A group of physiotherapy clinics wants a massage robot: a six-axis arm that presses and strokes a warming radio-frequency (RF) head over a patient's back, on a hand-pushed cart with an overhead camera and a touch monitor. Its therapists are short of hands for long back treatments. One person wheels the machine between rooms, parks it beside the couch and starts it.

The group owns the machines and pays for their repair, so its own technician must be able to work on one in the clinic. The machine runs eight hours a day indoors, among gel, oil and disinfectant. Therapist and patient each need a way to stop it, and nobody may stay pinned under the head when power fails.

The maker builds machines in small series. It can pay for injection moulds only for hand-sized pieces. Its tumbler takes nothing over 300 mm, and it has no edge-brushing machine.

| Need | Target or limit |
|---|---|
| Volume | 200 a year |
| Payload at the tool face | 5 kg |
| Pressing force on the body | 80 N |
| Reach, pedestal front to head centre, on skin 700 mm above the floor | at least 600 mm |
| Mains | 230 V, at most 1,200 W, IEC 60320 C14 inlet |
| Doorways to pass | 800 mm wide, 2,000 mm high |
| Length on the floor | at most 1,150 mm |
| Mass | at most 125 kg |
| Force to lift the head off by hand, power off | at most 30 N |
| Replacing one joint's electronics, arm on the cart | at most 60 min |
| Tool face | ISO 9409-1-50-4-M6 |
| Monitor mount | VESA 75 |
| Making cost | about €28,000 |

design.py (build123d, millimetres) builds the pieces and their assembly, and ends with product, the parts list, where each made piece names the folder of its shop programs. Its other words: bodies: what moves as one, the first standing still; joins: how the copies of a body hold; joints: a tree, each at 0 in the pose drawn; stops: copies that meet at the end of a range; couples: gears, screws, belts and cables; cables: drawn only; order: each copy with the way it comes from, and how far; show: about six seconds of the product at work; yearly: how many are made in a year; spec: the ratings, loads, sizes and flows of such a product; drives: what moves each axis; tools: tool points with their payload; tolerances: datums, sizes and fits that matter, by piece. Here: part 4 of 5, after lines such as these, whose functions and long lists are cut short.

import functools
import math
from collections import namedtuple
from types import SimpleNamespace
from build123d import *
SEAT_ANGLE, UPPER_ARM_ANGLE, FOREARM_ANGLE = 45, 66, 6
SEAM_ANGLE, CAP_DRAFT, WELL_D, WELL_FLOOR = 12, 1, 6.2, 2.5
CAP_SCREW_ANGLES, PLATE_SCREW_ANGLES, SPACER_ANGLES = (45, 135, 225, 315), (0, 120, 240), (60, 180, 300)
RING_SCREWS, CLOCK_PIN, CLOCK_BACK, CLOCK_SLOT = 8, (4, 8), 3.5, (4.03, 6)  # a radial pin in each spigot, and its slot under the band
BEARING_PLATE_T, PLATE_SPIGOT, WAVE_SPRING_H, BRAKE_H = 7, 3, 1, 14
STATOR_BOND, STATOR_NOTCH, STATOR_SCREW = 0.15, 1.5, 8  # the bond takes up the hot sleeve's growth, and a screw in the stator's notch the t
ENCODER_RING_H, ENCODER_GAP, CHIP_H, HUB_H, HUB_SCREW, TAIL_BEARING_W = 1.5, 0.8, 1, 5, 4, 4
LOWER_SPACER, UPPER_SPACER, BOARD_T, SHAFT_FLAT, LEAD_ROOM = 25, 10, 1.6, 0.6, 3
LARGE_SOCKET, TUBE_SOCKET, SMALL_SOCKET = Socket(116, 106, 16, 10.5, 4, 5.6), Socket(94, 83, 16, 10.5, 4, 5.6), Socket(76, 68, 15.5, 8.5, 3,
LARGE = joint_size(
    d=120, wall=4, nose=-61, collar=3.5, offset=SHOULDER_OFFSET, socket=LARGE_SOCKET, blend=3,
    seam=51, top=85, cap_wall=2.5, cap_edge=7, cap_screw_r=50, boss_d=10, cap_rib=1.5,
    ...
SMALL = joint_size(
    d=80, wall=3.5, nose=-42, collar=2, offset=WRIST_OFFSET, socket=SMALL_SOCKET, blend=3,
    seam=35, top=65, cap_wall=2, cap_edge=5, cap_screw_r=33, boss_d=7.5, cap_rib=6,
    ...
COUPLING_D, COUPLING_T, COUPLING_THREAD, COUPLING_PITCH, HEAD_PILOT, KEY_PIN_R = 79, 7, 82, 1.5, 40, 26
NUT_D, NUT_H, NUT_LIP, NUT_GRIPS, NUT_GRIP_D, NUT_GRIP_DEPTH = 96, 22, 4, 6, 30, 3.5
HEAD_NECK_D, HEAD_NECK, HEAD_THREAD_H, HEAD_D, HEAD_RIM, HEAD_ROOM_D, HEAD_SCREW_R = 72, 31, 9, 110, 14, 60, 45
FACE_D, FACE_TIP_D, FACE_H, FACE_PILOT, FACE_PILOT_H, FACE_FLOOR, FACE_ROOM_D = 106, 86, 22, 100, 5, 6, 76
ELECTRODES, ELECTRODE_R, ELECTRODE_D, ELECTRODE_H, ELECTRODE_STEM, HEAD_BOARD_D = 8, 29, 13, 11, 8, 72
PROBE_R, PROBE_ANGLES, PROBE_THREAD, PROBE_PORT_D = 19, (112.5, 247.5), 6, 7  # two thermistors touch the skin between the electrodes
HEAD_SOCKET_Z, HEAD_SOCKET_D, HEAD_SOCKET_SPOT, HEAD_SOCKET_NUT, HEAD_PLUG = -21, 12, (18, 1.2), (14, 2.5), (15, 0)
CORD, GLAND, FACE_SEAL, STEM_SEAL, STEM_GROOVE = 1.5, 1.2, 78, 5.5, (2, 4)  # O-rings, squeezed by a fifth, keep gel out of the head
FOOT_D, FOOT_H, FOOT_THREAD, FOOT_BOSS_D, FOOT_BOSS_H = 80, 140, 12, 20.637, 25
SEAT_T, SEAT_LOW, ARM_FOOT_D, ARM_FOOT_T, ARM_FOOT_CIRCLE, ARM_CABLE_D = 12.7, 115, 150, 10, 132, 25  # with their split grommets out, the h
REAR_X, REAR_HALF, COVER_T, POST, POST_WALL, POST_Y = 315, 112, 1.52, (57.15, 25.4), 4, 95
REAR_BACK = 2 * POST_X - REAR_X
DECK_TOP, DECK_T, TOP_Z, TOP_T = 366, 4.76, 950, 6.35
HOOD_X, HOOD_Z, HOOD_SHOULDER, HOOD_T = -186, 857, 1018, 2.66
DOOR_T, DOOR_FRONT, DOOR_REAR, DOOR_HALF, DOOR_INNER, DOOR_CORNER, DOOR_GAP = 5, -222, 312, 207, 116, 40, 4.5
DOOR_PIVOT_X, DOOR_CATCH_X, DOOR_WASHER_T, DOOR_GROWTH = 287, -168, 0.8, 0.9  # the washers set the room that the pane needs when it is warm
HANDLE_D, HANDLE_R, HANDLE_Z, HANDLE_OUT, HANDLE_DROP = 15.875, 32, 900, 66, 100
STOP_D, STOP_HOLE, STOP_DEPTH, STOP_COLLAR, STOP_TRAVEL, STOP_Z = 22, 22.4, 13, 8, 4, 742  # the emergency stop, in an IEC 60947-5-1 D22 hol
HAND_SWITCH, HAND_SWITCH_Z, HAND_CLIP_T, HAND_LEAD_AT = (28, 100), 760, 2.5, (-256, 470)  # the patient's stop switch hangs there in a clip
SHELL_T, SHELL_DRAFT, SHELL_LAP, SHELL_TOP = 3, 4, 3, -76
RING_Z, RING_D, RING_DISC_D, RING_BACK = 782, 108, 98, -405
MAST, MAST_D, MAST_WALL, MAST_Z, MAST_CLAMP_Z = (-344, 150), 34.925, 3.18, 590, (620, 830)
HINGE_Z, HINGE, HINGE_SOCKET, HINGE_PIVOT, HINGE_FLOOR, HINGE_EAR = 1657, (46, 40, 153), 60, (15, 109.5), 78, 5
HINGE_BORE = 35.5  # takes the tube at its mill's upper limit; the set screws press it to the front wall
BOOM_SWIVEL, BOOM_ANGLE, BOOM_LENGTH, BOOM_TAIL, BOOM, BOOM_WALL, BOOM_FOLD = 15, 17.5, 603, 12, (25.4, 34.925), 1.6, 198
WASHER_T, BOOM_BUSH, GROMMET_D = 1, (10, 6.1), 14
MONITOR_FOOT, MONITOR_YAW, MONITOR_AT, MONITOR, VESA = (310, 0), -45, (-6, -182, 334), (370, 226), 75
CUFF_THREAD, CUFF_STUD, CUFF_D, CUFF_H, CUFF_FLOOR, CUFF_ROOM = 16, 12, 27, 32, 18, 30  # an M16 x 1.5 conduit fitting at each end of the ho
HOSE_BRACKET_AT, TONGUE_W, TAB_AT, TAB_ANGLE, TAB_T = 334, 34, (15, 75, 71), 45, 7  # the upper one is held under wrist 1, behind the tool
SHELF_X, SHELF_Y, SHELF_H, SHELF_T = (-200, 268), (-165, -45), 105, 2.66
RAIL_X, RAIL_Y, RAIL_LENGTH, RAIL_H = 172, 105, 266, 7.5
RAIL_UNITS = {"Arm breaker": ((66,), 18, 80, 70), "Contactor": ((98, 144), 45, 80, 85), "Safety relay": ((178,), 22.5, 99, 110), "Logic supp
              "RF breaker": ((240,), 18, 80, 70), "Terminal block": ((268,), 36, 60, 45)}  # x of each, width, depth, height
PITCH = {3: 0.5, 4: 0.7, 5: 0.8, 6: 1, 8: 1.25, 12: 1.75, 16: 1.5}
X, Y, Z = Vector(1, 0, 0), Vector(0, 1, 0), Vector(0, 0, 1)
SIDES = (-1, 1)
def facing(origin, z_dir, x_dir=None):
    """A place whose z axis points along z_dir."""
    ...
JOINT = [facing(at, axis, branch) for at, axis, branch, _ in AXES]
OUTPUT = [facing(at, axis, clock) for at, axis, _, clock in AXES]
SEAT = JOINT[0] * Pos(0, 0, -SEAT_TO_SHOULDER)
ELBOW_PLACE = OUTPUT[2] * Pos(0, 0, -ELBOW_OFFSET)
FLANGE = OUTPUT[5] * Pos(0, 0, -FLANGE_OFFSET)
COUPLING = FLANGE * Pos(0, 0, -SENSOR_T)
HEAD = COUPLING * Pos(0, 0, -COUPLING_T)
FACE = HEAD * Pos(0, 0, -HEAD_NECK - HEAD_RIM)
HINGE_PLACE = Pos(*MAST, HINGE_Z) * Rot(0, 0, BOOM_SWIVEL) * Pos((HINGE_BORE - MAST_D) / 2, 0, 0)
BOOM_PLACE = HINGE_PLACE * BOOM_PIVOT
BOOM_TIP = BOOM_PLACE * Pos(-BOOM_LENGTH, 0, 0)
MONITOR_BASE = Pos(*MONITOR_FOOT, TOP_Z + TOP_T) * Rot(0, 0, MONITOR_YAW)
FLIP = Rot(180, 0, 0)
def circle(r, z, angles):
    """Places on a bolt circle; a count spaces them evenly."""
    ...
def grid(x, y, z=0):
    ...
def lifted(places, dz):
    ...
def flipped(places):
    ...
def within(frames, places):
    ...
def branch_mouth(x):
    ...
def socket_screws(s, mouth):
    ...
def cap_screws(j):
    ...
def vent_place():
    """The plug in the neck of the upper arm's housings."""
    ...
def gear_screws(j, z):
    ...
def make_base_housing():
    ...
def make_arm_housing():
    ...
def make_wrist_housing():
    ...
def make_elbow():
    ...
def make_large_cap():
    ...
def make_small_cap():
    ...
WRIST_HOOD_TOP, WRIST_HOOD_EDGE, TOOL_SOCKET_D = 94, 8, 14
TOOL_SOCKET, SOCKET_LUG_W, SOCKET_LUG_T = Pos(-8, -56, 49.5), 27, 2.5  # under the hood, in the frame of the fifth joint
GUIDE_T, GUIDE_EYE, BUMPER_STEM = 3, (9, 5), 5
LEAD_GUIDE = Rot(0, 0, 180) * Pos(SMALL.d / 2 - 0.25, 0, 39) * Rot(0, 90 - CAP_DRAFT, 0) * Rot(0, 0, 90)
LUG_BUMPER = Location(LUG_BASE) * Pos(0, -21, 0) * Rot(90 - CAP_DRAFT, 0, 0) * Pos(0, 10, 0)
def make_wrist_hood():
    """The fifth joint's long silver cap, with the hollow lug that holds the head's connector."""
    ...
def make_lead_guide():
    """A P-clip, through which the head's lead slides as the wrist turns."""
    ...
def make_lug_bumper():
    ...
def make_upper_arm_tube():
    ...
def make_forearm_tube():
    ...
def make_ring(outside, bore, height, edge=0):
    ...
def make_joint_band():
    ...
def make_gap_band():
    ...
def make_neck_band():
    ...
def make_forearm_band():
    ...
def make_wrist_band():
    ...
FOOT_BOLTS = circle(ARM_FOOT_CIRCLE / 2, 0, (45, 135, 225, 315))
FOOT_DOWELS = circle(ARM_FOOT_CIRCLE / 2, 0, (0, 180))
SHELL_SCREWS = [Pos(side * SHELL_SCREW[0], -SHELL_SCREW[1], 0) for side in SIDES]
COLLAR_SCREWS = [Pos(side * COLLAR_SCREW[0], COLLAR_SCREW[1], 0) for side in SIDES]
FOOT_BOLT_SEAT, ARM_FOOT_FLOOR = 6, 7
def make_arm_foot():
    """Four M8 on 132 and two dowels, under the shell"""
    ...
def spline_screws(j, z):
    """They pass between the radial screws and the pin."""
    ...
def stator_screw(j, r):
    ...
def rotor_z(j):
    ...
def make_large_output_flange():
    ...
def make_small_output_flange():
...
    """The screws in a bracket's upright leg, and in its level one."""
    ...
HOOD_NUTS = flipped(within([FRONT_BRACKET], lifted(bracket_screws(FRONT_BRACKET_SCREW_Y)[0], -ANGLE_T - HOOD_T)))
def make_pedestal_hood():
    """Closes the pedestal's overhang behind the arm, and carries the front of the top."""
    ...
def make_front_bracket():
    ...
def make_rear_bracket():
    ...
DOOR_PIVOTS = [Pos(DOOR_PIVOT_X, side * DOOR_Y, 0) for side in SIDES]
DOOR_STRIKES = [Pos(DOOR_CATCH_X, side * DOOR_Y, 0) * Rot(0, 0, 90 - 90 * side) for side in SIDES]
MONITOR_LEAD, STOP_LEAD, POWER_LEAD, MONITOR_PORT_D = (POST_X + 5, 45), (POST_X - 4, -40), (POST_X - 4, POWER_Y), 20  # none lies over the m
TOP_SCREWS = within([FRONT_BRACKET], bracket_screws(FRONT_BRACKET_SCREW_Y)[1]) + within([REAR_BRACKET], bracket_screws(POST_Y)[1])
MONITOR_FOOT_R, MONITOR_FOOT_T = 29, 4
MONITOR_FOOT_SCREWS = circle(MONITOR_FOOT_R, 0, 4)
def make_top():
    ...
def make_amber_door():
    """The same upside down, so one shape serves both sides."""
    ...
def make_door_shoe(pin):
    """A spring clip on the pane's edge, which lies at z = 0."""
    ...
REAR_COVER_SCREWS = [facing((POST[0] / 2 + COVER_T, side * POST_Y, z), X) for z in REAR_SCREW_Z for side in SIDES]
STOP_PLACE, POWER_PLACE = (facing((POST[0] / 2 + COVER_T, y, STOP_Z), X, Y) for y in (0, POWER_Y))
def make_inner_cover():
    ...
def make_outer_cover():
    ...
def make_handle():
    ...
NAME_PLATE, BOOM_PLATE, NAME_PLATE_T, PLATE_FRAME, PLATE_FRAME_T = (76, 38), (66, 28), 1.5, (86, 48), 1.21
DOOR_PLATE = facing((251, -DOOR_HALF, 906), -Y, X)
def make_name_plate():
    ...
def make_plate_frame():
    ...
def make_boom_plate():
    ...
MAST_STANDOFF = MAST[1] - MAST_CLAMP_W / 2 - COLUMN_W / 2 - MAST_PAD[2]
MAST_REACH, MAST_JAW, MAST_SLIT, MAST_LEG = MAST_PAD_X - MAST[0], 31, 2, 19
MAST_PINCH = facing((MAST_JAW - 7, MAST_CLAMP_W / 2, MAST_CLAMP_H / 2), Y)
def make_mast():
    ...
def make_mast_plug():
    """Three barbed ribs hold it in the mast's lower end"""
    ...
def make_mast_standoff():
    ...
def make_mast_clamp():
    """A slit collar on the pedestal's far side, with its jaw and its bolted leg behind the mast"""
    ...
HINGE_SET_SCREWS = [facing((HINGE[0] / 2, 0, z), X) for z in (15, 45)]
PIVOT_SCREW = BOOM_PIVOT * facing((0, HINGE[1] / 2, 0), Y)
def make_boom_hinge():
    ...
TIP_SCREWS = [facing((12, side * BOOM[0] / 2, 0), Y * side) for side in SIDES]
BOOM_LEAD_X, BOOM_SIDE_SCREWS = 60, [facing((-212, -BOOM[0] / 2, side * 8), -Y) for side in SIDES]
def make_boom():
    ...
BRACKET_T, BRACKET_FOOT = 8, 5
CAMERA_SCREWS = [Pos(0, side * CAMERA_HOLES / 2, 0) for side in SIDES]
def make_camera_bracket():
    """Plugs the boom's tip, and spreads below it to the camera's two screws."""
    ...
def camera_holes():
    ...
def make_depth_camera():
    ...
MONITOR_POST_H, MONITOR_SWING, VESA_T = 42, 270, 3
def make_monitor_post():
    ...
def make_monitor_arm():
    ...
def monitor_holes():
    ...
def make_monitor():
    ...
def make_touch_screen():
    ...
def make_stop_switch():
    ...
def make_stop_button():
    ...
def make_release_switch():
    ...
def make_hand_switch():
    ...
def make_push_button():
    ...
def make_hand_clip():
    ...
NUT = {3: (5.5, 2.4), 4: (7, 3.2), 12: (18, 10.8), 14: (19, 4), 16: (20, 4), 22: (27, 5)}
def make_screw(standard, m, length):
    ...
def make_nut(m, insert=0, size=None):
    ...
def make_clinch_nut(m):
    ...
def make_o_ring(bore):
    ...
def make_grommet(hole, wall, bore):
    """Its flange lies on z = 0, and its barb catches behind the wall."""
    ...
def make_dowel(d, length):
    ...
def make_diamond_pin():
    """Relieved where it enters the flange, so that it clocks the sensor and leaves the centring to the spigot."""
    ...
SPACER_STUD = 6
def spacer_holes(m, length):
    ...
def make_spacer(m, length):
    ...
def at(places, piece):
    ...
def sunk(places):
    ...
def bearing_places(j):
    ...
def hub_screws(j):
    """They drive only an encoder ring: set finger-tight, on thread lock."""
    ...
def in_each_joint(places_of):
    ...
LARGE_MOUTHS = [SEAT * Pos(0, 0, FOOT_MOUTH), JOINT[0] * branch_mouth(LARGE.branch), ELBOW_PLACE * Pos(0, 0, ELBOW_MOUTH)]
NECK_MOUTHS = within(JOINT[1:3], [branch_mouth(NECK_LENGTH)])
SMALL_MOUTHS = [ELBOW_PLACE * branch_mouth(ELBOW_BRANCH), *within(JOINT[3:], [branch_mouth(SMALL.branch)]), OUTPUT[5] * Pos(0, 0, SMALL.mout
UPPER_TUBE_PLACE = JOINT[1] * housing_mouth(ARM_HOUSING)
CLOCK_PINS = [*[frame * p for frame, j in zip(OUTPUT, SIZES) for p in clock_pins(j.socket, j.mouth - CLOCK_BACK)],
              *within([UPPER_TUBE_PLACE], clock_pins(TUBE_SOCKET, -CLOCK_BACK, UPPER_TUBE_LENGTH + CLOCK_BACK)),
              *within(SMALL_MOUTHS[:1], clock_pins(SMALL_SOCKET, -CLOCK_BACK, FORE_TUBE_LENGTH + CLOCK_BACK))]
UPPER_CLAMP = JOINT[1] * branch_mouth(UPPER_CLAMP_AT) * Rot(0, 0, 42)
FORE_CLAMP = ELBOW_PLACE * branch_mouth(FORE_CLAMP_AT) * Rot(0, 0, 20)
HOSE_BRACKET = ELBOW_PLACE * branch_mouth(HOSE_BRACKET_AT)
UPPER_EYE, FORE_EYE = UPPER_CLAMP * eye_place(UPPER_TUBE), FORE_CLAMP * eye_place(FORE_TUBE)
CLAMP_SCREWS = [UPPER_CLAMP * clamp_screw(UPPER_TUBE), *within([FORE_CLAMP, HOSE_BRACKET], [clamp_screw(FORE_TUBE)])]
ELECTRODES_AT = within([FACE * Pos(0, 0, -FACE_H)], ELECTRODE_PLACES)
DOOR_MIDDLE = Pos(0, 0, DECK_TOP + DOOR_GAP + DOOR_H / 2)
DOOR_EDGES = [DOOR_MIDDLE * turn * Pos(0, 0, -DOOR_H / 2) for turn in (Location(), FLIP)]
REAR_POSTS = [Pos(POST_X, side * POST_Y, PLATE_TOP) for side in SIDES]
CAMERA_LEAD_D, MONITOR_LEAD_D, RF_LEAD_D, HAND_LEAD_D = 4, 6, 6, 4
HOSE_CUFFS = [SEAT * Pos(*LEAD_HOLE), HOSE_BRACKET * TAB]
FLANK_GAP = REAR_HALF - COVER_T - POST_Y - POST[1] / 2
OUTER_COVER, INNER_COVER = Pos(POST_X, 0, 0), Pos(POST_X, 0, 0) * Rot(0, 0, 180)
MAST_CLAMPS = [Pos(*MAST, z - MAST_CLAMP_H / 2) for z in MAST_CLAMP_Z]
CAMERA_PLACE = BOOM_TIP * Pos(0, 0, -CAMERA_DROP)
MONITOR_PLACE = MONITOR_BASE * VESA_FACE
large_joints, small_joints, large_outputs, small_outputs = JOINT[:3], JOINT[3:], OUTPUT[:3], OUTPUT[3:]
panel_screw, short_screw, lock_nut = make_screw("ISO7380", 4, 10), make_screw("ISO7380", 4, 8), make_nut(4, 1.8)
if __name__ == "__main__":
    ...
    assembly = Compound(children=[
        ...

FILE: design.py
        *at(SIDE_TIES, make_side_tie()),  # Side tie
        *at(SIDE_SCREWS, short_screw),  # Side screw
        *at(RELEASES, make_release_switch()),  # Brake release switch
        *at(RELEASES, make_push_button()),  # Brake release button
        HAND_CLIP * make_hand_clip(),  # Hand switch clip-1
        *at(within([HAND_CLIP], lifted(HAND_CLIP_SCREWS, HAND_CLIP_T)), make_screw("ISO7380", 4, 12)),  # Clip screw
        *at(within([HAND_CLIP], flipped(lifted(HAND_CLIP_SCREWS, -COVER_T))), lock_nut),  # Clip nut
        HAND_PLACE * make_hand_switch(),  # Hand switch-1
        HAND_PLACE * make_push_button(),  # Hand switch button-1
        HAND_PORT * make_grommet(GROMMET_D, COVER_T, HAND_LEAD_D),  # Hand lead grommet-1
        Location() * make_pedestal_hood(),  # Pedestal hood-1
        *at(HOOD_NUTS, make_clinch_nut(4)),  # Hood nut
        *at(lifted(COVER_SCREWS[:2], COVER_T) + lifted(COVER_SCREWS[2:], COVER_T + HOOD_T), panel_screw),  # Pedestal screw
        Location() * make_pedestal_shell(),  # Pedestal shell-1
        *at(within([SEAT], SHELL_SCREWS), make_ring(10, 4.3, SHELL_SPACER_H)),  # Shell spacer
        *at(within([SHELL_FACE], lifted(SHELL_SCREWS, -SHELL_SPOT)), make_screw("ISO7380", 4, 25)),  # Shell top screw
        COLLAR_PLACE * make_shell_collar(),  # Shell collar-1
        *at(within([SEAT], lifted(COLLAR_SCREWS, ARM_FOOT_T)), make_ring(10, 4.3, SHELL_PAD_H)),  # Shell pad
        *at(within([COLLAR_PLACE], lifted(COLLAR_SCREWS, SHELL_T)) + within(SHELL_FIXINGS, [branch_mouth(0.03)]), make_screw("ISO7380", 4, 16)),  # Shell screw
        RING_PLACE * make_ring_lens(),  # Ring lens-1
        RING_PLACE * make_ring_disc(),  # Ring disc-1
        RING_PLACE * FLIP * make_ring(RING_D, RING_DISC_D - 12, 3),  # Ring light-1
        INNER_COVER * make_inner_cover(),  # Inner cover-1
        OUTER_COVER * make_outer_cover(),  # Outer cover-1
        *at(within([OUTER_COVER], REAR_COVER_SCREWS) + within([INNER_COVER], REAR_COVER_SCREWS[:4]), panel_screw),  # Cover screw
        OUTER_COVER * STOP_PLACE * make_stop_switch(),  # Emergency stop switch-1
        OUTER_COVER * STOP_PLACE * make_stop_button(),  # Emergency stop button-1
        OUTER_COVER * POWER_PLACE * make_release_switch(),  # Power switch-1
        OUTER_COVER * POWER_PLACE * make_push_button(),  # Power button-1
        *at(flipped(lifted([OUTER_COVER * STOP_PLACE, *RELEASES, OUTER_COVER * POWER_PLACE], -COVER_T)), make_nut(STOP_D)),  # Stop switch nut
        *at(within([OUTER_COVER], flipped(flank_screws(REAR_HALF - COVER_T))), make_ring(9, 4.3, FLANK_GAP)),  # Flank spacer
        *at(within([OUTER_COVER], flank_screws(REAR_HALF)), panel_screw),  # Flank screw
        Pos(REAR_BACK, 0, HANDLE_Z) * make_handle(),  # Handle-1
        *at(within(REAR_POSTS, flipped(lifted([HANDLE_SEAT], -POST_WALL))), make_screw("ISO4762", 6, 16)),  # Handle screw
        FRONT_BRACKET * make_front_bracket(),  # Front bracket-1
        REAR_BRACKET * make_rear_bracket(),  # Rear bracket-1
        *at(within([FRONT_BRACKET], bracket_screws(FRONT_BRACKET_SCREW_Y)[0]) + within([REAR_BRACKET], bracket_screws(POST_Y)[0]), make_screw("ISO7380", 4, 12)),  # Bracket screw
        *at([DOOR_MIDDLE, DOOR_MIDDLE * FLIP], make_amber_door()),  # Amber door
        *at(within(DOOR_PIVOTS, DOOR_EDGES), make_door_shoe(pin=True)),  # Door pivot
        *at(within(DOOR_PIVOTS, lifted(DOOR_EDGES, -DOOR_GAP)), make_ring(9, 4.3, DOOR_WASHER_T)),  # Door washer
        *at(within(DOOR_STRIKES, DOOR_EDGES), make_door_shoe(pin=False)),  # Door strike
        Pos(0, 0, TOP_Z) * make_top(),  # Top-1
        Pos(*MONITOR_LEAD, TOP_Z + TOP_T) * make_grommet(MONITOR_PORT_D, TOP_T, MONITOR_LEAD_D),  # Monitor lead grommet-1
        *at(sunk(lifted(TOP_SCREWS, TOP_T)), make_screw("ISO10642", 4, 12)),  # Top screw
        DOOR_PLATE * make_plate_frame(),  # Plate frame-1
        *at([DOOR_PLATE * Pos(0, 0, PLATE_FRAME_T), JOINT[2] * Pos(0, 0, LARGE.top) * Rot(0, 0, 90)], make_name_plate()),  # Name plate
        *at(MAST_BOLTS, make_mast_standoff()),  # Mast standoff
        *at(MAST_CLAMPS, make_mast_clamp()),  # Mast clamp
        *at(lifted(MAST_BOLTS, MAST_STANDOFF + MAST_LEG), make_screw("ISO4762", 8, 100)),  # Mast bolt
        *at(within(MAST_CLAMPS, [MAST_PINCH]), make_screw("ISO4762", 5, 35)),  # Mast clamp screw
        Pos(*MAST, MAST_Z) * make_mast(),  # Mast-1
        Pos(*MAST, MAST_Z) * make_mast_plug(),  # Mast plug-1
        HINGE_PLACE * make_boom_hinge(),  # Boom hinge-1
        *at(within([HINGE_PLACE], lifted(HINGE_SET_SCREWS, 5 + MAST_D - (HINGE_BORE + HINGE[0]) / 2)), make_screw("ISO4026", 5, 5)),  # Hinge set screw
        BOOM_PLACE * facing((0, -BOOM[0] / 2, 0), Y) * make_ring(*BOOM_BUSH, BOOM[0]),  # Boom sleeve-1
        *at(within([HINGE_PLACE * PIVOT_SCREW], [Pos(0, 0, (side * (BOOM[0] + WASHER_T) - HINGE[1] - WASHER_T) / 2) for side in SIDES]), make_ring(18, 6.4, WASHER_T)),  # Boom washer
        HINGE_PLACE * PIVOT_SCREW * make_screw("ISO7380", 6, HINGE[1]),  # Boom pivot screw-1
        BOOM_PLACE * make_boom(),  # Boom-1
        BOOM_PLACE * facing((-150, -BOOM[0] / 2, 0), -Y, X) * make_boom_plate(),  # Boom plate-1
        *at([BOOM_TIP * Pos(BOOM_LEAD_X, 0, -BOOM[1] / 2) * FLIP, CAMERA_PORT], make_grommet(GROMMET_D, BOOM_WALL, CAMERA_LEAD_D)),  # Camera lead grommet
        BOOM_TIP * make_camera_bracket(),  # Camera bracket-1
        *at(within([BOOM_TIP], TIP_SCREWS), make_screw("TAPPING", 2.9, 9.5)),  # Boom tip screw
        *at(within([BOOM_PLACE], BOOM_SIDE_SCREWS), make_screw("TAPPING", 2.9, 6.5)),  # Boom side screw
        CAMERA_PLACE * make_depth_camera(),  # Depth camera-1
        *at(within([CAMERA_PLACE], lifted(CAMERA_SCREWS, BRACKET_FOOT)), make_screw("ISO4762", 3, 8)),  # Camera screw
        MONITOR_BASE * make_monitor_post(),  # Monitor post-1
        *at(within([MONITOR_BASE], lifted(MONITOR_FOOT_SCREWS, MONITOR_FOOT_T)), panel_screw),  # Monitor post screw
        MONITOR_BASE * make_monitor_arm(),  # Monitor arm-1
        MONITOR_PLACE * make_monitor(),  # Monitor-1
        MONITOR_PLACE * make_touch_screen(),  # Touch screen-1
        *at(within([MONITOR_PLACE], flipped(grid(VESA, VESA, -VESA_T))), panel_screw),  # Monitor screw
        SEAT * make_arm_foot(),  # Arm foot-1
        SEAT * Pos(0, 0, ARM_FOOT_FLOOR) * make_grommet(ARM_CABLE_D, ARM_FOOT_FLOOR + SEAT_T, ARM_CABLE_D - 5),  # Harness grommet-1
        *at(within([SEAT], lifted(FOOT_DOWELS, -SEAT_T)), make_dowel(8, 20)),  # Arm foot dowel
        *at(within([SEAT], lifted(FOOT_BOLTS, FOOT_BOLT_SEAT)), make_screw("ISO4762", 8, 18)),  # Arm foot bolt
        JOINT[0] * make_base_housing(),  # Base housing-1
        *at(JOINT[1:3], make_arm_housing()),  # Arm housing
        UPPER_TUBE_PLACE * make_upper_arm_tube(),  # Upper arm tube-1
        ELBOW_PLACE * make_elbow(),  # Elbow-1
        SMALL_MOUTHS[0] * make_forearm_tube(),  # Forearm tube-1
        *at(small_joints, make_wrist_housing()),  # Wrist housing
        *at(large_joints, make_large_cap()),  # Large cap
        *at(JOINT[3::2], make_small_cap()),  # Small cap
        JOINT[4] * make_wrist_hood(),  # Wrist hood-1
        *at(in_each_joint(lambda j: lifted(cap_screws(j), WELL_FLOOR)), make_screw("ISO4762", 3, 8)),  # Cap screw
        *at(within(JOINT[1:3], [vent_place()]), make_screw("ISO4026", 6, 6)),  # Housing plug
        *at(sunk([p for mouth in LARGE_MOUTHS for p in socket_screws(LARGE_SOCKET, mouth)]), make_screw("ISO10642", 4, 12)),  # Joint screw
        *at(sunk([p for mouth in NECK_MOUTHS for p in socket_screws(TUBE_SOCKET, mouth)]), make_screw("ISO10642", 4, 10)),  # Neck screw
        *at(sunk([p for mouth in SMALL_MOUTHS for p in socket_screws(SMALL_SOCKET, mouth)]), make_screw("ISO10642", 3, 8)),  # Wrist screw
        *at(CLOCK_PINS, make_dowel(*CLOCK_PIN)),  # Clocking pin
        *at(flipped(LARGE_MOUTHS), make_joint_band()),  # Joint band
        *at(LARGE_MOUTHS, make_gap_band()),  # Gap band
        *at(flipped(NECK_MOUTHS), make_neck_band()),  # Neck band
        *at(flipped(SMALL_MOUTHS[:2]), make_forearm_band()),  # Forearm band
        *at(lifted(SMALL_MOUTHS[2:], -SMALL_SOCKET.band), make_wrist_band()),  # Wrist band
        *at(large_outputs, make_large_output_flange()),  # Large output flange
        *at(large_outputs, make_large_cable_tube()),  # Large cable tube
        *at(lifted(large_outputs, LARGE.gear_face), make_v_ring(LARGE)),  # Large shaft seal
        *at(large_outputs, make_circular_spline(LARGE)),  # Large circular spline
        *at(large_outputs, make_roller_inner_ring(LARGE)),  # Large roller bearing inner ring
        *at(large_joints, make_roller_outer_ring(LARGE)),  # Large roller bearing outer ring
        *at(large_joints, make_flexspline(LARGE)),  # Large flexspline
        *at(large_joints, make_wave_generator(LARGE)),  # Large wave generator
        *at(large_joints, make_large_motor_sleeve()),  # Large motor sleeve
        *at(large_joints, make_large_rotor_shaft()),  # Large rotor shaft
        *at(lifted(large_joints, LARGE.stator_z), make_stator(LARGE)),  # Large stator
        *at(lifted(large_joints, rotor_z(LARGE)), make_ring(*LARGE.rotor)),  # Large rotor
        *at(within(large_joints, bearing_places(LARGE)), make_rotor_bearing(LARGE, False)),  # Large bearing inner ring
        *at(within(large_joints, bearing_places(LARGE)), make_rotor_bearing(LARGE, True)),  # Large bearing outer ring
        *at(lifted(large_joints, LARGE.front_bearing - WAVE_SPRING_H), make_ring(LARGE.bearing[1] - 0.4, LARGE.bearing[1] - 4, WAVE_SPRING_H)),  # Large wave washer
        *at(large_joints, make_large_bearing_plate()),  # Large bearing plate
        *at(lifted(large_joints, LARGE.brake_z), make_brake(LARGE)),  # Large brake
        *at(lifted(large_joints, LARGE.brake_z), make_brake_disc(LARGE)),  # Large brake disc
        *at(large_joints, make_large_motor_hub()),  # Large motor hub
        *at(large_joints, make_large_output_hub()),  # Large output hub
        *at(lifted(large_joints, LARGE.tail_bearing_z), make_tail_bearing(LARGE, False)),  # Large tail bearing inner ring
        *at(lifted(large_joints, LARGE.tail_bearing_z), make_tail_bearing(LARGE, True)),  # Large tail bearing outer ring
        *at(lifted(large_joints, LARGE.motor_ring_z), make_ring(LARGE.ring_d, LARGE.ring_bore, ENCODER_RING_H)),  # Large motor encoder ring
        *at(lifted(large_outputs, LARGE.output_ring_z), make_ring(LARGE.ring_d, LARGE.ring_bore, ENCODER_RING_H)),  # Large output encoder ring
        *at(lifted(large_joints, LARGE.reader_z), make_encoder_reader(LARGE)),  # Large encoder reader
        *at(lifted(large_joints, LARGE.board_z), make_large_driver_board()),  # Large driver board
        *at(lifted(large_joints, LARGE.board_z + BOARD_T), make_grommet(LARGE.board_bore, BOARD_T, LARGE.grip)),  # Large harness grip
        *at(within(large_joints, gear_screws(LARGE, LARGE.gear_ring_face)), make_screw("ISO4762", 4, 35)),  # Large gear screw
        *at(within(large_outputs, spline_screws(LARGE, LARGE.web_face)), make_screw("ISO4762", 4, 16)),  # Large spline screw
        *at(small_outputs, make_small_output_flange()),  # Small output flange
        *at(small_outputs, make_small_cable_tube()),  # Small cable tube
        *at(lifted(small_outputs, SMALL.gear_face), make_v_ring(SMALL)),  # Small shaft seal
        *at(small_outputs, make_circular_spline(SMALL)),  # Small circular spline
        *at(small_outputs, make_roller_inner_ring(SMALL)),  # Small roller bearing inner ring
        *at(small_joints, make_roller_outer_ring(SMALL)),  # Small roller bearing outer ring
        *at(small_joints, make_flexspline(SMALL)),  # Small flexspline
        *at(small_joints, make_wave_generator(SMALL)),  # Small wave generator
        *at(small_joints, make_small_motor_sleeve()),  # Small motor sleeve
        *at(small_joints, make_small_rotor_shaft()),  # Small rotor shaft
        *at(lifted(small_joints, SMALL.stator_z), make_stator(SMALL)),  # Small stator
        *at(lifted(small_joints, rotor_z(SMALL)), make_ring(*SMALL.rotor)),  # Small rotor
        *at(within(small_joints, bearing_places(SMALL)), make_rotor_bearing(SMALL, False)),  # Small bearing inner ring
        *at(within(small_joints, bearing_places(SMALL)), make_rotor_bearing(SMALL, True)),  # Small bearing outer ring
        *at(lifted(small_joints, SMALL.front_bearing - WAVE_SPRING_H), make_ring(SMALL.bearing[1] - 0.4, SMALL.bearing[1] - 4, WAVE_SPRING_H)),  # Small wave washer
        *at(small_joints, make_small_bearing_plate()),  # Small bearing plate
        *at(lifted(small_joints, SMALL.brake_z), make_brake(SMALL)),  # Small brake
        *at(lifted(small_joints, SMALL.brake_z), make_brake_disc(SMALL)),  # Small brake disc
        *at(small_joints, make_small_motor_hub()),  # Small motor hub
        *at(small_joints, make_small_output_hub()),  # Small output hub
        *at(lifted(small_joints, SMALL.tail_bearing_z), make_tail_bearing(SMALL, False)),  # Small tail bearing inner ring
        *at(lifted(small_joints, SMALL.tail_bearing_z), make_tail_bearing(SMALL, True)),  # Small tail bearing outer ring
        *at(lifted(small_joints, SMALL.motor_ring_z), make_ring(SMALL.ring_d, SMALL.ring_bore, ENCODER_RING_H)),  # Small motor encoder ring
        *at(lifted(small_outputs, SMALL.output_ring_z), make_ring(SMALL.ring_d, SMALL.ring_bore, ENCODER_RING_H)),  # Small output encoder ring
        *at(lifted(small_joints, SMALL.reader_z), make_encoder_reader(SMALL)),  # Small encoder reader

        *at(lifted(small_joints, SMALL.board_z), make_small_driver_board()),  # Small driver board
        *at(lifted(small_joints, SMALL.board_z + BOARD_T), make_grommet(SMALL.board_bore, BOARD_T, SMALL.grip)),  # Small harness grip
        *at(within(small_joints, gear_screws(SMALL, SMALL.gear_ring_face)), make_screw("ISO4762", 3, 25)),  # Small gear screw
        *at(within(small_outputs, spline_screws(SMALL, SMALL.web_face)), make_screw("ISO4762", 3, 12)),  # Small spline screw
        *at(in_each_joint(lambda j: circle(j.spacer_r, j.brake_z, PLATE_SCREW_ANGLES)), make_screw("ISO4762", 3, 12)),  # Bearing plate screw
        *at(in_each_joint(lambda j: [stator_screw(j, j.stator[0] / 2 - STATOR_NOTCH + STATOR_SCREW)]), make_screw("ISO4026", 3, STATOR_SCREW)),  # Stator screw
        *at(in_each_joint(hub_screws), make_screw("ISO4026", 3, HUB_SCREW)),  # Hub screw
        *at(in_each_joint(lambda j: circle(j.brake_circle / 2, j.brake_z + BRAKE_H, PLATE_SCREW_ANGLES)), make_screw("ISO4762", 3, 20)),  # Brake screw
        *at(in_each_joint(lambda j: circle(j.spacer_r, j.brake_z, SPACER_ANGLES)), make_spacer(3, LOWER_SPACER)),  # Lower spacer
        *at(in_each_joint(lambda j: circle(j.spacer_r, j.reader_z + BOARD_T, SPACER_ANGLES)), make_spacer(3, UPPER_SPACER)),  # Upper spacer
        *at(in_each_joint(lambda j: circle(j.spacer_r, j.board_z + BOARD_T, SPACER_ANGLES)), make_screw("ISO4762", 3, 6)),  # Board screw
        OUTPUT[5] * make_tool_flange(),  # Tool flange-1
        FLANGE * ISO_DOWEL * Pos(0, 0, -6) * make_diamond_pin(),  # Flange dowel-1
        FLANGE * make_force_sensor(),  # Force sensor-1
        *at(within([FLANGE], lifted(ISO_SCREWS, SENSOR_SCREW_SEAT)), make_screw("ISO4762", 6, 16)),  # Sensor screw
        COUPLING * make_coupling_nut(),  # Coupling nut-1
        COUPLING * make_coupling_plate(),  # Coupling plate-1
        *at(within([COUPLING], sunk(lifted(SENSOR_SCREWS, COUPLING_T))), make_screw("ISO10642", 4, 12)),  # Coupling screw
        COUPLING * KEY_PIN * FLIP * make_dowel(4, 10),  # Key pin-1
        HEAD * make_head_body(),  # Head body-1
        FACE * make_head_face(),  # Head face-1
        *at(within([HEAD], sunk(HEAD_SCREWS)), make_screw("ISO10642", 3, 16)),  # Head screw
        *at(ELECTRODES_AT, make_electrode()),  # Electrode
        *at(lifted(ELECTRODES_AT, sum(STEM_GROOVE) / 2), make_o_ring(STEM_SEAL)),  # Electrode seal
        FACE * Pos(0, 0, FACE_PILOT_H - GLAND / 2) * make_o_ring(FACE_SEAL),  # Face seal-1
        FACE * Pos(0, 0, FACE_FLOOR - FACE_H) * make_head_board(),  # Head board-1
        *at(lifted(ELECTRODES_AT, FACE_FLOOR + BOARD_T), make_screw("ISO4762", 3, 6)),  # Electrode screw
        *at(within([FACE * Pos(0, 0, -FACE_H)], PROBE_PLACES), make_skin_probe()),  # Skin probe
        HEAD * HEAD_SOCKET * make_head_connector(),  # Head connector-1
        HEAD * HEAD_SOCKET * Pos(0, 0, -HEAD_SOCKET_SPOT[1]) * make_nut(HEAD_SOCKET_D, size=HEAD_SOCKET_NUT),  # Head connector nut-1
        HEAD * HEAD_SOCKET * make_head_plug(),  # Head plug-1
        JOINT[4] * LEAD_GUIDE * make_lead_guide(),  # Lead guide-1
        JOINT[4] * LEAD_GUIDE * Pos(0, 0, GUIDE_T) * make_screw("ISO4762", 3, 8),  # Lead guide screw-1
        JOINT[4] * LEAD_GUIDE * Pos(0, 0, -SMALL.cap_wall - 0.1) * FLIP * make_nut(3),  # Lead guide nut-1
        JOINT[4] * LUG_BUMPER * make_lug_bumper(),  # Lug bumper-1
        *at(HOSE_CUFFS, make_hose_cuff()),  # Hose cuff
        JOINT[4] * TOOL_SOCKET * make_tool_socket(),  # Tool socket-1
        JOINT[4] * TOOL_SOCKET * Pos(0, 0, SOCKET_LUG_T) * make_nut(TOOL_SOCKET_D),  # Tool socket nut-1
        UPPER_CLAMP * make_upper_hose_clamp(),  # Upper hose clamp-1
        FORE_CLAMP * make_fore_hose_clamp(),  # Fore hose clamp-1
        FORE_EYE * make_hose_keeper(),  # Hose keeper-1
        *at(within([FORE_EYE], KEEPER_SCREWS), make_screw("ISO4762", 4, 20)),  # Keeper screw
        *at(within([FORE_EYE], flipped(lifted(KEEPER_SCREWS, -2 * CLAMP_EAR))), lock_nut),  # Keeper nut
        HOSE_BRACKET * make_hose_bracket(),  # Hose bracket-1
        HOSE_CUFFS[1] * Pos(0, 0, -TAB_T) * FLIP * make_nut(CUFF_THREAD),  # Hose cuff nut-1
        *at(CLAMP_SCREWS, make_screw("ISO4762", 4, 22)),  # Hose clamp screw
        *at(flipped(lifted(CLAMP_SCREWS, -2 * CLAMP_EAR - CLAMP_SLIT)), lock_nut),  # Hose clamp nut
    ])


# ---- The product: pieces
def xyz(v):
    return [round(c, 4) for c in v]


def spot(place, x=0, y=0, z=0):
    return (place * Pos(x, y, z)).position


def axis_of(place):
    return spot(place, z=1) - place.position


def copies(name, count, group=0):
    return [f"{name}-{group * count + k + 1}" for k in range(count)]


def made(material, finish, *names, **more):
    return {name: {"folder": name.lower().replace(" ", "_"), "material": material, "finish": finish, **more} for name in names}


def bought(what, *names, **more):
    return {name: {"bought": what, **more} for name in names}


def female(bores):
    return [{"male": False, "d": b.tap, "pitch": PITCH[b.tap], "from": xyz(spot(b.place)), "to": xyz(spot(b.place, z=-b.thread))} for b in bores]


def thread(d, pitch, z0, z1, male=True):
    return [{"male": male, "d": d, "pitch": pitch, "from": [0, 0, z0], "to": [0, 0, z1]}]


def spacer(name, m, length):
    return bought(f"hexagon spacer M{m} x {length}, male-female", name, material="brass", finish="nickel", threads=female(spacer_holes(m, length)) + thread(m, PITCH[m], 0, -SPACER_STUD))


WHITE, BLACK, SILVER, BLUE, GREY = "#f1f1f3 paint", "#17181a paint", "#cfd1d4 paint", "#a9cfec plastic", "#85888f"
ALUMINIUM, SHEET, STEEL = "aluminium 6061-T6", "aluminium 5052-H32", "mild steel S235"
MONITOR_ARM = f"gas-spring monitor arm, friction swivel with stops {MONITOR_SWING} degrees apart, VESA 75"
STOP_SWITCH = "emergency stop switch for a 22 mm panel hole, latching, two channels, 24 V"
RELEASE_SWITCH = "shrouded push button for a 22 mm panel hole, momentary, 60 V DC 2 A"
POWER_SWITCH = "on/off push button for a 22 mm panel hole, shrouded, latching, 60 V DC 2 A"
PATIENT_SWITCH = "patient's hand switch, momentary, two opening contacts, 24 V, with a coiled lead that stretches to 2.5 m"
HEAD_CONNECTOR = "push-pull connector, 2 poles 1000 V 3 A and 6 screened signal poles, M12 rear-mounted socket and elbow plug"
CASTER = "caster 102 mm with ball bearings, 100 kg, plate holes 80 x 60 (two rigid, two swivelling with brake)"


def drive_pieces(size, j, gear, motor, bearing, tail_bearing, brake, grams):
    gear = f"strain wave gear size {gear}, high-torque series, ratio {j.ratio}, hollow, with crossed roller bearing"
    parts = {"circular spline": gear, "roller bearing inner ring": gear, "roller bearing outer ring": gear, "flexspline": gear, "wave generator": gear,
             "stator": f"frameless brushless motor 48 V {motor}", "rotor": f"frameless brushless motor 48 V {motor}",
             "brake": f"spring-applied brake {brake} N m, 48 V", "brake disc": f"spring-applied brake {brake} N m, 48 V",
             "motor encoder ring": f"magnetic encoder ring, bore {j.ring_bore}", "output encoder ring": f"absolute magnetic encoder ring, bore {j.ring_bore}"}
    pieces = {f"{size} {part}": {"bought": what, "material": "steel", "finish": "copper" if part == "stator" else "steel", "grams": g} for (part, what), g in zip(parts.items(), grams)}
    pieces[f"{size} circular spline"]["threads"] = female(spline_holes(j))
    return {**pieces,
            **made(ALUMINIUM, "aluminium", *[f"{size} {part}" for part in ("output flange", "motor sleeve", "bearing plate", "cable tube", "motor hub", "output hub")]),
            **made("steel C45", "blackened steel", f"{size} rotor shaft"),
            **made("FR4", "green", f"{size} driver board"),
            **{f"{size} {part} {side} ring": {"bought": "deep groove ball bearing {}-2RS, {} x {} x {}".format(number, *sizes), "material": "bearing steel 100Cr6", "finish": "steel"}
               for part, number, sizes in (("bearing", bearing, j.bearing), ("tail bearing", tail_bearing, j.tail_bearing)) for side in ("inner", "outer")},
            **bought(f"split cord grip grommet, {j.board_bore} mm hole, bundles of {0.6 * j.grip:.0f} to {j.grip:g} mm", f"{size} harness grip", material="rubber EPDM", finish="black rubber"),
            **bought(f"bearing preload wave washer for a {j.bearing[1]} bore, 2.5 high when free", f"{size} wave washer", material="spring steel", finish="steel"),
            **bought(f"V-ring shaft seal V-{j.v_ring[0]}A, {j.v_ring[3]} high when free", f"{size} shaft seal", material="rubber NBR", finish="black rubber"),
            **bought(f"dual absolute encoder reader {j.sleeve_d - 1} mm, 19 bit, SPI", f"{size} encoder reader", material="FR4", finish="dark green plastic")}


PIECES = {
    **made(STEEL, BLACK, "Base plate", "Keel", "Column", "Mast pad", "Arm seat", "Rear post", "Bay post", "Plinth lug", "Shell lug", "Front outrigger", "Rear outrigger",
           "Pedestal hood", "Front bracket", "Rear bracket"),
    **made(STEEL, BLACK, "Foot boss", threads=female(foot_boss_holes())),
    **made("galvanised steel DX51D", "zinc steel", "Shelf"),
    **made(SHEET, SILVER, "Bay wall", "Vent panel", "Deck", "Deck hatch", "Top", "Inner cover", "Outer cover", "Plate frame"),
    **made(SHEET, "aluminium", "Side tie"),
    **made(SHEET, BLACK, "Pedestal cover", "Near cheek", "Far cheek"),
    **made("ABS", "#f1f1f3 plastic", "Pedestal shell", "Shell collar", "Plinth", "Ring disc"),
    **made("acrylic", "#8e98ab plastic", "Ring lens"),
    **made("PETG", "#a9abb0 paint", "Upper hose clamp", "Fore hose clamp", "Hose keeper", "Hose bracket", "Camera bracket"),
    **made("PC-ABS V0", "#a9abb0 paint", "Wrist hood"),
    **made("acrylic", "#5a2408 translucent plastic", "Amber door"),
    **made("acrylic", "#1b2222 plastic", "Name plate", "Boom plate"),
    **made("aluminium 6061-T4", "aluminium", "Handle"),
    **made("aluminium 6063-T6", "aluminium", "Mast", "Boom"),
    **made(ALUMINIUM, "aluminium", "Mast standoff", "Mast clamp", "Boom hinge", "Arm foot", "Tool flange", "Coupling plate"),
    **made(ALUMINIUM, "aluminium", "Coupling nut", threads=thread(COUPLING_THREAD, COUPLING_PITCH, NUT_LIP - NUT_H, -NUT_RELIEF, male=False)),
    **made(ALUMINIUM, "aluminium", "Head body", threads=thread(COUPLING_THREAD, COUPLING_PITCH, 0, -HEAD_THREAD_H)),
    **made(ALUMINIUM, WHITE, "Upper arm tube", "Forearm tube"),
    **made("aluminium A356", WHITE, "Base housing", "Arm housing", "Wrist housing", "Elbow"),
    **made("PC-ABS V0", BLUE, "Large cap", "Small cap"),
    **made("silicone", "#f1f1f3 plastic", "Joint band", "Neck band", "Forearm band"),
    **made("silicone", GREY + " plastic", "Gap band", "Wrist band"),
    **made("foam", "grey rubber", "Post gasket"),
    **made("acetal (POM)", "#f0ddd2 plastic", "Head face"),
    **made("stainless steel 316", "stainless steel", "Electrode"),
    **made("FR4", "green", "Head board"),
    **drive_pieces("Large", LARGE, 25, "500 W, 76 mm, 1.3 N m", 6805, 6703, 1.5, (185, 370, 410, 130, 215, 510, 105, 320, 25, 6, 6)),
    **drive_pieces("Small", SMALL, 14, "100 W, 44 mm, 0.25 N m", 6803, 6700, 0.4, (45, 112, 155, 55, 45, 95, 21, 105, 8, 3, 3)),
    **bought(CASTER, "Fixed fork", "Caster plate", "Swivel fork", material="steel", finish=BLACK),
    **bought(CASTER, "Caster axle", material="steel", finish="zinc steel"),
    **bought(CASTER, "Wheel", material="aluminium", finish="aluminium"),
    **bought(CASTER, "Tyre", material="polyurethane", finish="#333437 plastic"),
    **bought("levelling foot M12, 80 mm pad", "Levelling foot", material="stainless steel", finish="chrome", grams=260, threads=thread(FOOT_THREAD, PITCH[FOOT_THREAD], FOOT_HEX_TOP, FOOT_H)),
    **bought("levelling foot M12, 80 mm pad", "Foot pad", material="rubber NBR", finish="black rubber"),
    **bought("medical RF generator 470 kHz 200 W, 48 V input, type BF, with interlock, impedance monitor and two isolated thermistor inputs", "RF generator", finish="aluminium", grams=3600),
    **bought("enclosed medical power supply 230 V to 48 V 1000 W", "Arm supply", finish="zinc steel", grams=1650),
    **bought("DC backup unit 48 V 2.5 Ah, lithium iron phosphate, 45 A for 10 s, with charger, cell protection, isolator, three fused outputs (40, 4 and 2 A), "
             "remote on/off, 60 s buffer timer and two supply-good contacts", "Backup battery", finish="black plastic", grams=1500),
    **bought("toroidal isolating transformer 230 V 1200 VA with inrush limiter and thermal fuse", "Transformer", finish="black plastic", grams=8600),
    **bought("six-axis arm controller 24 V, CAN and Ethernet, with safe position limits, 48 V 50 A soft start and brake chopper", "Arm controller", finish="dark grey paint", grams=1700),
    **bought("fanless embedded computer 24 V 45 W", "Computer", finish="dark grey paint", grams=1300),
    **bought(f"DIN rail EN 60715 35 x 7.5 x {RAIL_LENGTH}", "DIN rail", material="steel", finish="zinc steel"),
    **bought("safety contactor 60 V DC 50 A with mirror contact, coil 24 V, on a rail clip", "Contactor", finish="light grey plastic", grams=380),
    **bought("two-channel safety relay 24 V with manual reset, feedback loop, instant and delayed contacts, on a rail clip", "Safety relay", finish="yellow plastic", grams=190),
    **bought("isolated converter 48 V to 24 V 120 W, on a rail clip", "Logic supply", finish="zinc steel", grams=510),
    **bought("circuit breaker 60 V DC 20 A, K curve, on a rail clip", "Arm breaker", finish="light grey plastic", grams=120),
    **bought("circuit breaker 60 V DC 8 A, on a rail clip", "RF breaker", finish="light grey plastic", grams=120),
    **bought("finger-safe terminal block 230 V 16 A, on a rail clip", "Terminal block", finish="grey plastic", grams=120),
    **bought("ring terminal M4 with toothed lock washer", "Earth terminal", material="copper", finish="tin"),
    **bought("fan 92 x 25, 24 V 2 W", "Fan", finish="black plastic", grams=95),
    **bought("mains inlet IEC 60320 C14 230 V 6 A with two-pole switch, fuses and medical filter", "Mains inlet", finish="black plastic", grams=110),
    **bought(STOP_SWITCH, "Emergency stop switch", finish="yellow plastic", grams=22, threads=thread(STOP_D, 1, 0, -STOP_DEPTH)),
    **bought(STOP_SWITCH, "Emergency stop button", finish="red plastic", grams=14),
    **bought(RELEASE_SWITCH, "Brake release switch", finish="black plastic", grams=18, threads=thread(STOP_D, 1, 0, -STOP_DEPTH)),
    **bought(RELEASE_SWITCH, "Brake release button", finish="yellow plastic", grams=2),
    **bought(POWER_SWITCH, "Power switch", finish="black plastic", grams=18, threads=thread(STOP_D, 1, 0, -STOP_DEPTH)),
    **bought(POWER_SWITCH, "Power button", finish="green plastic", grams=2),
    **bought(PATIENT_SWITCH, "Hand switch", finish="light grey plastic", grams=60),
    **bought(PATIENT_SWITCH, "Hand switch button", finish="red plastic", grams=2),
    **bought("spring clip for a 28 mm handle", "Hand switch clip", material="PA6", finish="black plastic"),
    **bought("P-clip for a 7 mm cable", "Lead guide", material="PA6", finish="black plastic"),
    **bought("swivel conduit fitting M16 x 1.5 with cord grip, for 21 mm corrugated conduit and a 6 mm cord", "Hose cuff", material="PA6", finish="#b4b8c2 plastic",
             threads=thread(CUFF_THREAD, PITCH[CUFF_THREAD], 0, -CUFF_STUD)),
    **bought("gland lock nut M16 x 1.5, serrated", "Hose cuff nut", material="brass", finish="nickel", threads=thread(CUFF_THREAD, PITCH[CUFF_THREAD], 0, NUT[CUFF_THREAD][1], male=False)),
    **bought("self-adhesive closed-cell foam tape 12 x 2, 1.7 m", "Hatch gasket", material="EPDM foam", finish="black rubber"),
    **bought("self-adhesive closed-cell foam tape 6 x 0.8, 0.33 m", "Bay seal", material="EPDM foam", finish="black rubber"),
    **bought("self-adhesive nylon spacer 4.3 x 9 x 2.8", "Flank spacer", material="PA6", finish="white plastic"),
    **bought("screw-in NTC skin probe M6 with sealing face, 10 k, 0.1 K, 1 s, insulated to 4 kV, with lead and plug", "Skin probe", finish="white plastic", grams=3,
             threads=thread(PROBE_THREAD, PITCH[PROBE_THREAD], 0, FACE_FLOOR)),
    **bought("panel nut M22 x 1, serrated", "Stop switch nut", material="brass", finish="nickel", threads=thread(STOP_D, 1, 0, NUT[STOP_D][1], male=False)),
    **bought("LED ring light 108 mm, 24 V 1 W", "Ring light", finish="white plastic", grams=20),
    **bought("clip-on pivot hinge for 5 mm panes", "Door pivot", material="steel", finish=BLACK),
    **bought("clip-on magnet strike for 5 mm panes", "Door strike", material="steel", finish=BLACK),
    **bought("magnetic catch 10 N, 46 x 14 x 11, with slots", "Door catch", finish="black plastic", grams=12),
    **{name: {"bought": what, "material": "rubber EPDM", "finish": "black rubber"} for name, what in {
        "Camera lead grommet": "split cord grip grommet, 14 mm hole, 4 mm cord", "Monitor lead grommet": "split cord grip grommet, 20 mm hole, 6 mm cord",
        "Deck grommet": "split cord grip grommet, 20 mm hole, 5 mm wall, 6 mm cord", "Column grommet": "split open grommet, 25 mm hole, 5 mm wall",
        "Hand lead grommet": "split cord grip grommet, 14 mm hole, 1.5 mm wall, 4 mm cord", "Lug bumper": "push-in grommet bumper 18 x 7, 5 mm hole",
        "Harness grommet": "split sleeve grommet, 25 mm hole, 20 mm wall", "Mast plug": "tube plug with cable hole, for a 28.6 mm bore", "Keel plug": "tube plug for 4 x 1.5 inch tube, 1/8 inch wall"}.items()},
    **bought("spacer sleeve 6.1 x 10 x 25.4", "Boom sleeve", material="stainless steel", finish="stainless steel"),
    **bought("nylon friction washer 6.4 x 18 x 1", "Boom washer", material="PA6", finish="white plastic"),
    **bought("rubber spacer 4.3 x 10 x 6", "Shell pad", material="rubber EPDM", finish="black rubber"),
    **bought("rubber spacer 4.3 x 10 x 17", "Shell spacer", material="rubber EPDM", finish="black rubber"),
    **bought("colour and depth camera 90 x 25 x 25, USB 3", "Depth camera", finish=SILVER, grams=72, threads=female(camera_holes())),
    **bought(MONITOR_ARM, "Monitor post", finish=BLACK, grams=220),
    **bought(MONITOR_ARM, "Monitor arm", finish=BLACK, grams=1150),
    **bought("touch monitor 15.6 inch, 24 V 12 W", "Monitor", finish="#202327 plastic", grams=1100, threads=female(monitor_holes())),
    **bought("touch monitor 15.6 inch, 24 V 12 W", "Touch screen", finish="#8db3d1 plastic", grams=170),
    **bought("six-axis force sensor 200 N, 48 V, CAN, ISO 9409-1-50-4-M6", "Force sensor", finish="aluminium", grams=190, threads=female(sensor_holes())),
    **bought(HEAD_CONNECTOR, "Head connector", material="brass", finish="chrome", grams=9, threads=thread(HEAD_SOCKET_D, 1, -HEAD_SOCKET_SPOT[1], 4)),
    **bought(HEAD_CONNECTOR, "Head plug", material="brass", finish="chrome", grams=20),
    **bought("panel nut M12 x 1, serrated", "Head connector nut", material="brass", finish="chrome", threads=thread(HEAD_SOCKET_D, 1, 0, HEAD_SOCKET_NUT[1], male=False)),
    **bought("bulkhead connector M14, 2 poles 1000 V 3 A and 6 screened signal poles, with plug", "Tool socket", material="brass", finish="chrome", grams=45, threads=thread(TOOL_SOCKET_D, 1, 0, 12.5)),
    **bought("panel nut M14 x 1", "Tool socket nut", material="brass", finish=BLACK, threads=thread(TOOL_SOCKET_D, 1, 0, NUT[TOOL_SOCKET_D][1], male=False)),
    **spacer("Lower spacer", 3, LOWER_SPACER), **spacer("Upper spacer", 3, UPPER_SPACER), **spacer("Shelf pillar", 4, SHELF_H),
    **bought("ISO7380 M4x8", "Shelf screw", "Cheek screw", "Side screw", finish="stainless steel"), **bought("ISO7380 M4x12", "Bracket screw", "Clip screw", finish="stainless steel"),
    **bought("ISO7380 M4x10", "Rail screw", "Earth screw", "Vent screw", "Cover screw", "Flank screw", "Monitor screw", finish="stainless steel"),
    **bought("ISO7380 M4x10 with nylon patch", "Unit screw", "Plinth screw", "Pedestal screw", "Monitor post screw", finish="stainless steel"),
    **bought("ISO7380 M4x16 with nylon patch", "Shell screw", finish="stainless steel"), **bought("ISO7380 M6x40 with nylon patch", "Boom pivot screw"),
    **bought("ISO7380 M4x25 with nylon patch", "Shell top screw", finish=WHITE), **bought("ISO4762 M4x20", "Keeper screw"),
    **bought("ISO10642 M3x8 with thread lock", "Wrist screw"), **bought("ISO10642 M3x16", "Head screw"), **bought("ISO10642 M4x10 with thread lock", "Neck screw"),
    **bought("ISO10642 M3x8 with nylon patch", "Hatch screw", finish="stainless steel"), **bought("ISO10642 M4x12", "Deck screw", "Top screw"), **bought("ISO10642 M4x12 with thread lock", "Joint screw", "Coupling screw"),
    **bought("ISO4762 M3x6 with nylon patch", "Board screw", "Electrode screw"), **bought("ISO4762 M3x8 with nylon patch", "Inlet screw", "Camera screw", "Cap screw", "Catch screw", "Lead guide screw"),
    **{name: {"bought": f"ISO4762 {size} with thread lock"} for name, size in {
        "Small spline screw": "M3x12", "Bearing plate screw": "M3x12", "Small gear screw": "M3x25", "Brake screw": "M3x20", "Large spline screw": "M4x16", "Large gear screw": "M4x35",
        "Sensor screw": "M6x16", "Handle screw": "M6x16", "Arm foot bolt": "M8x18", "Caster screw": "M8x22", "Mast bolt": "M8x100"}.items()},
    **bought("TAPPING 2.9x6.5", "Boom side screw"), **bought("ISO4762 M4x22", "Hose clamp screw"), **bought("ISO4762 M5x35 with nylon patch", "Mast clamp screw"),
    **bought("ISO4026 M5x5 with nylon patch", "Hinge set screw"), **bought("ISO4026 M6x6 with thread lock", "Housing plug"), **bought("TAPPING 2.9x9.5", "Boom tip screw"),
    **bought(f"ISO4026 M3x{STATOR_SCREW} with thread lock", "Stator screw"), **bought(f"ISO4026 M3x{HUB_SCREW} with thread lock", "Hub screw"), **bought("ISO2338 4x8", "Clocking pin"),
    **bought("ISO10511 M4", "Hose clamp nut", "Keeper nut", "Fan nut", "Earth nut", "Clip nut"), **bought("ISO4032 M3", "Lead guide nut"), **bought("ISO4032 M12", "Foot lock nut"), **bought("NYLON M4", "Door washer"),
    **bought("CLINCH M3", "Inlet nut"), **bought("CLINCH M4", "Shelf nut", "Cheek nut", "Hood nut"), **bought("STUD M4x12", "Earth stud"), **bought("STUD M4x35", "Fan stud"),
    **bought(f"ORING {STEM_SEAL}x{CORD}", "Electrode seal", material="rubber FKM"), **bought(f"ORING {FACE_SEAL}x{CORD}", "Face seal", material="rubber FKM"),
    **bought("ISO2338 4x10", "Key pin"), **bought("diamond locating pin 6 x 14, head f7, hardened", "Flange dowel", material="steel", finish="steel"), **bought("ISO2338 8x20", "Arm foot dowel"),
}
# A cable tube is pressed in with more than twice the scatter of these seats
TOLERANCES = {f"{size} {part}": {"features": [{"at": [0, 0, j.web_face + j.web / 2], "d": d, "size": band}]} for size, j in (("Large", LARGE), ("Small", SMALL))
              for part, d, band in (("cable tube", j.tube[2] + j.tube_grip, "js6"), ("output flange", j.tube[2], "JS6"))}

# ---- The product: bodies, joins and joints
AXIS_NAMES = ["base", "shoulder", "elbow", "wrist 1", "wrist 2", "wrist 3"]
LINKS = ["cart", "shoulder link", "upper arm", "forearm", "wrist link", "hand link", "tool"]
HOUSED_IN = [1, 2, 2, 3, 4, 5]  # the link that each drive sits in; the other link of its joint is on the output
# The joints' own ranges, from the arm's zero (stretched along the first axis), and the angle at which each is drawn
LIMITS = [(-175, 175), (-135, 135), (-170, 140), (-175, 175), (-175, 175), (-175, 175)]
DRAWN_AT = [0, SEAT_ANGLE - UPPER_ARM_ANGLE, UPPER_ARM_ANGLE - FOREARM_ANGLE, -FOREARM_ANGLE, -90, 0]
# With hose and head fitted, the Arm controller's safe position limits are these, from the drawn pose; past one it drops the Contactors
# The base stops 15 degrees short of the hose's outlet, and well short of the mast; the wrist stops while its two outside leads are still slack
HOSE_LIMITS = [(-40, 40), (-10, 50), (-45, 60), (-10, 100), (-30, 30), (-95, 95)]


def own(i, part, count=1):
    """Joint i's copies of a piece that comes in two sizes."""
    return copies(f"{'Large' if i < 3 else 'Small'} {part}", count, i % 3)


def owned(i, *parts):
    return [own(i, part)[0] for part in parts]


HOUSINGS = ["Base housing-1", *copies("Arm housing", 2), *copies("Wrist housing", 3)]
CAPS = [*copies("Large cap", 3), "Small cap-1", "Wrist hood-1", "Small cap-2"]
BUTTONS = {"elbow release": ("Brake release button-1", "Brake release switch-1", RELEASES[0]), "wrist release": ("Brake release button-2", "Brake release switch-2", RELEASES[1]),
           "patient stop": ("Hand switch button-1", "Hand switch-1", HAND_PLACE), "power": ("Power button-1", "Power switch-1", OUTER_COVER * POWER_PLACE)}
ON_RAIL = [copy for name, (places, *_) in RAIL_UNITS.items() for copy in copies(name, len(places))]
BODIES = {
    "cart": ["Base plate-1"],
    "stop button": ["Emergency stop button-1"],
    **{name: [button] for name, (button, _, _) in BUTTONS.items()},
    "shoulder link": [*copies("Joint screw", RING_SCREWS, 1), "Joint band-2", "Gap band-2"],
    "upper arm": ["Upper arm tube-1", *copies("Clocking pin", 2, 3), *copies("Neck screw", 2 * RING_SCREWS), *copies("Neck band", 2), *copies("Housing plug", 2), "Name plate-2", "Upper hose clamp-1", "Hose clamp screw-1", "Hose clamp nut-1"],
    "forearm": ["Elbow-1", "Forearm tube-1", *copies("Clocking pin", 2, 4), *copies("Joint screw", RING_SCREWS, 2), "Joint band-3", "Gap band-3", *copies("Wrist screw", 2 * RING_SCREWS), *copies("Forearm band", 2),
                "Fore hose clamp-1", "Hose clamp screw-2", "Hose clamp nut-2", "Hose keeper-1", *copies("Keeper screw", 2), *copies("Keeper nut", 2),
                "Hose bracket-1", "Hose clamp screw-3", "Hose clamp nut-3", "Hose cuff-2", "Hose cuff nut-1"],
    "wrist link": [*copies("Wrist screw", RING_SCREWS, 2), "Wrist band-1", "Tool socket-1", "Tool socket nut-1", "Lead guide-1", "Lead guide screw-1", "Lead guide nut-1", "Lug bumper-1"],
    "hand link": [*copies("Wrist screw", RING_SCREWS, 3), "Wrist band-2"],
    "tool": ["Tool flange-1", *copies("Wrist screw", RING_SCREWS, 4), "Wrist band-3", "Flange dowel-1", "Force sensor-1", *copies("Sensor screw", 4), "Coupling nut-1", "Coupling plate-1",
             *copies("Coupling screw", 4), "Key pin-1", "Head body-1", "Head face-1", *copies("Head screw", 4), *copies("Electrode", ELECTRODES + 1), "Head board-1",
             *copies("Electrode screw", ELECTRODES + 1), *copies("Electrode seal", ELECTRODES + 1), "Face seal-1", *copies("Skin probe", 2), "Head connector-1", "Head connector nut-1", "Head plug-1"],
    "boom": ["Boom-1", "Boom sleeve-1", "Camera lead grommet-1", "Boom plate-1", *copies("Boom side screw", 2), "Camera bracket-1", *copies("Boom tip screw", 2), "Depth camera-1", *copies("Camera screw", 2)],
    "monitor": ["Monitor arm-1", "Monitor-1", "Touch screen-1", *copies("Monitor screw", 4)],
    "near door": ["Amber door-1", *copies("Door pivot", 2), *copies("Door strike", 2), *copies("Door washer", 2), "Plate frame-1", "Name plate-1"],
    "far door": ["Amber door-2", *copies("Door pivot", 2, 1), *copies("Door strike", 2, 1), *copies("Door washer", 2, 1)],
    **{f"swivel {k}": [f"Swivel fork-{k}", f"Caster axle-{k + 2}"] for k in (1, 2)},
    **{f"wheel {k}": [f"Wheel-{k}", f"Tyre-{k}"] for k in (1, 2, 3, 4)},
    **{f"leveller {k}": [f"Levelling foot-{k}", f"Foot pad-{k}"] for k in (1, 2, 3, 4)},
    **{f"lock nut {k}": [f"Foot lock nut-{k}"] for k in (1, 2, 3, 4)},
}
CLINCHED = {"Bay wall-1": [*copies("Fan stud", 8), *copies("Cheek nut", 4), *copies("Inlet nut", 2), "Earth stud-1"], "Deck-1": ["Earth stud-2"], "Deck hatch-1": ["Earth stud-3"],
            "Shelf-1": copies("Shelf nut", 8), "Pedestal hood-1": copies("Hood nut", 2)}
JOINS = [
    *[[piece, "Base plate-1", "weld"] for piece in ["Keel-1", "Column-1", *copies("Rear post", 2), *copies("Bay post", 4), *copies("Plinth lug", 4), *copies("Shell lug", 2)]],  # MIG fillets
    *[[piece, "Column-1", "weld"] for piece in ["Arm seat-1", *copies("Mast pad", 2)]],
    *[[boss, f"{end} outrigger-1", "weld"] for k, end in enumerate(("Front", "Rear")) for boss in copies("Foot boss", 2, k)],
    *[[pin, "Arm seat-1", "press"] for pin in copies("Arm foot dowel", 2)], ["Key pin-1", "Coupling plate-1", "press"], ["Flange dowel-1", "Force sensor-1", "press"],
    *[[fastener, sheet, "press"] for sheet, fasteners in CLINCHED.items() for fastener in fasteners], ["Boom sleeve-1", "Boom-1", "glue"], ["Mast plug-1", "Mast-1", "press"],
    *[[plug, "Keel-1", "press"] for plug in copies("Keel plug", 2)],
    *[[clip, f"Amber door-{k + 1}", "clamp"] for k in (0, 1) for clip in copies("Door pivot", 2, k) + copies("Door strike", 2, k)],
    ["Ring lens-1", "Pedestal shell-1", "glue"], ["Ring disc-1", "Ring lens-1", "glue"], ["Ring light-1", "Ring lens-1", "glue"],
    ["Plate frame-1", "Amber door-1", "glue"], ["Name plate-1", "Plate frame-1", "glue"], ["Name plate-2", "Large cap-3", "glue"], ["Boom plate-1", "Boom-1", "glue"],
    ["Hatch gasket-1", "Deck hatch-1", "glue"], ["Bay seal-1", "Deck-1", "glue"], *[[pad, "Outer cover-1", "glue"] for pad in copies("Flank spacer", 4)],
    *[[unit, "DIN rail-1", "clamp"] for unit in ON_RAIL], ["Hand switch clip-1", "Hand switch-1", "clamp"],
    *[[f"Tyre-{k}", f"Wheel-{k}", "glue"] for k in (1, 2, 3, 4)],  # the casters' maker casts each tyre onto its primed wheel
    *[[clamp, "Mast-1", "clamp"] for clamp in copies("Mast clamp", 2)],  # slackened, they let the mast be turned, or lowered for the crate
    *[[pin, tube, "press"] for k, tube in enumerate(("Upper arm tube-1", "Forearm tube-1"), 3) for pin in copies("Clocking pin", 2, k)],
    ["Upper hose clamp-1", "Upper arm tube-1", "clamp"], ["Fore hose clamp-1", "Forearm tube-1", "clamp"], ["Hose bracket-1", "Forearm tube-1", "clamp"],
]


def hinge(name, on, moves, place, **more):
    return {"name": name, "type": "hinge", "on": on, "moves": moves, "at": xyz(place.position), "axis": [round(c, 7) for c in axis_of(place)], **more}


JOINTS, COUPLES, DRIVES = [], [], []
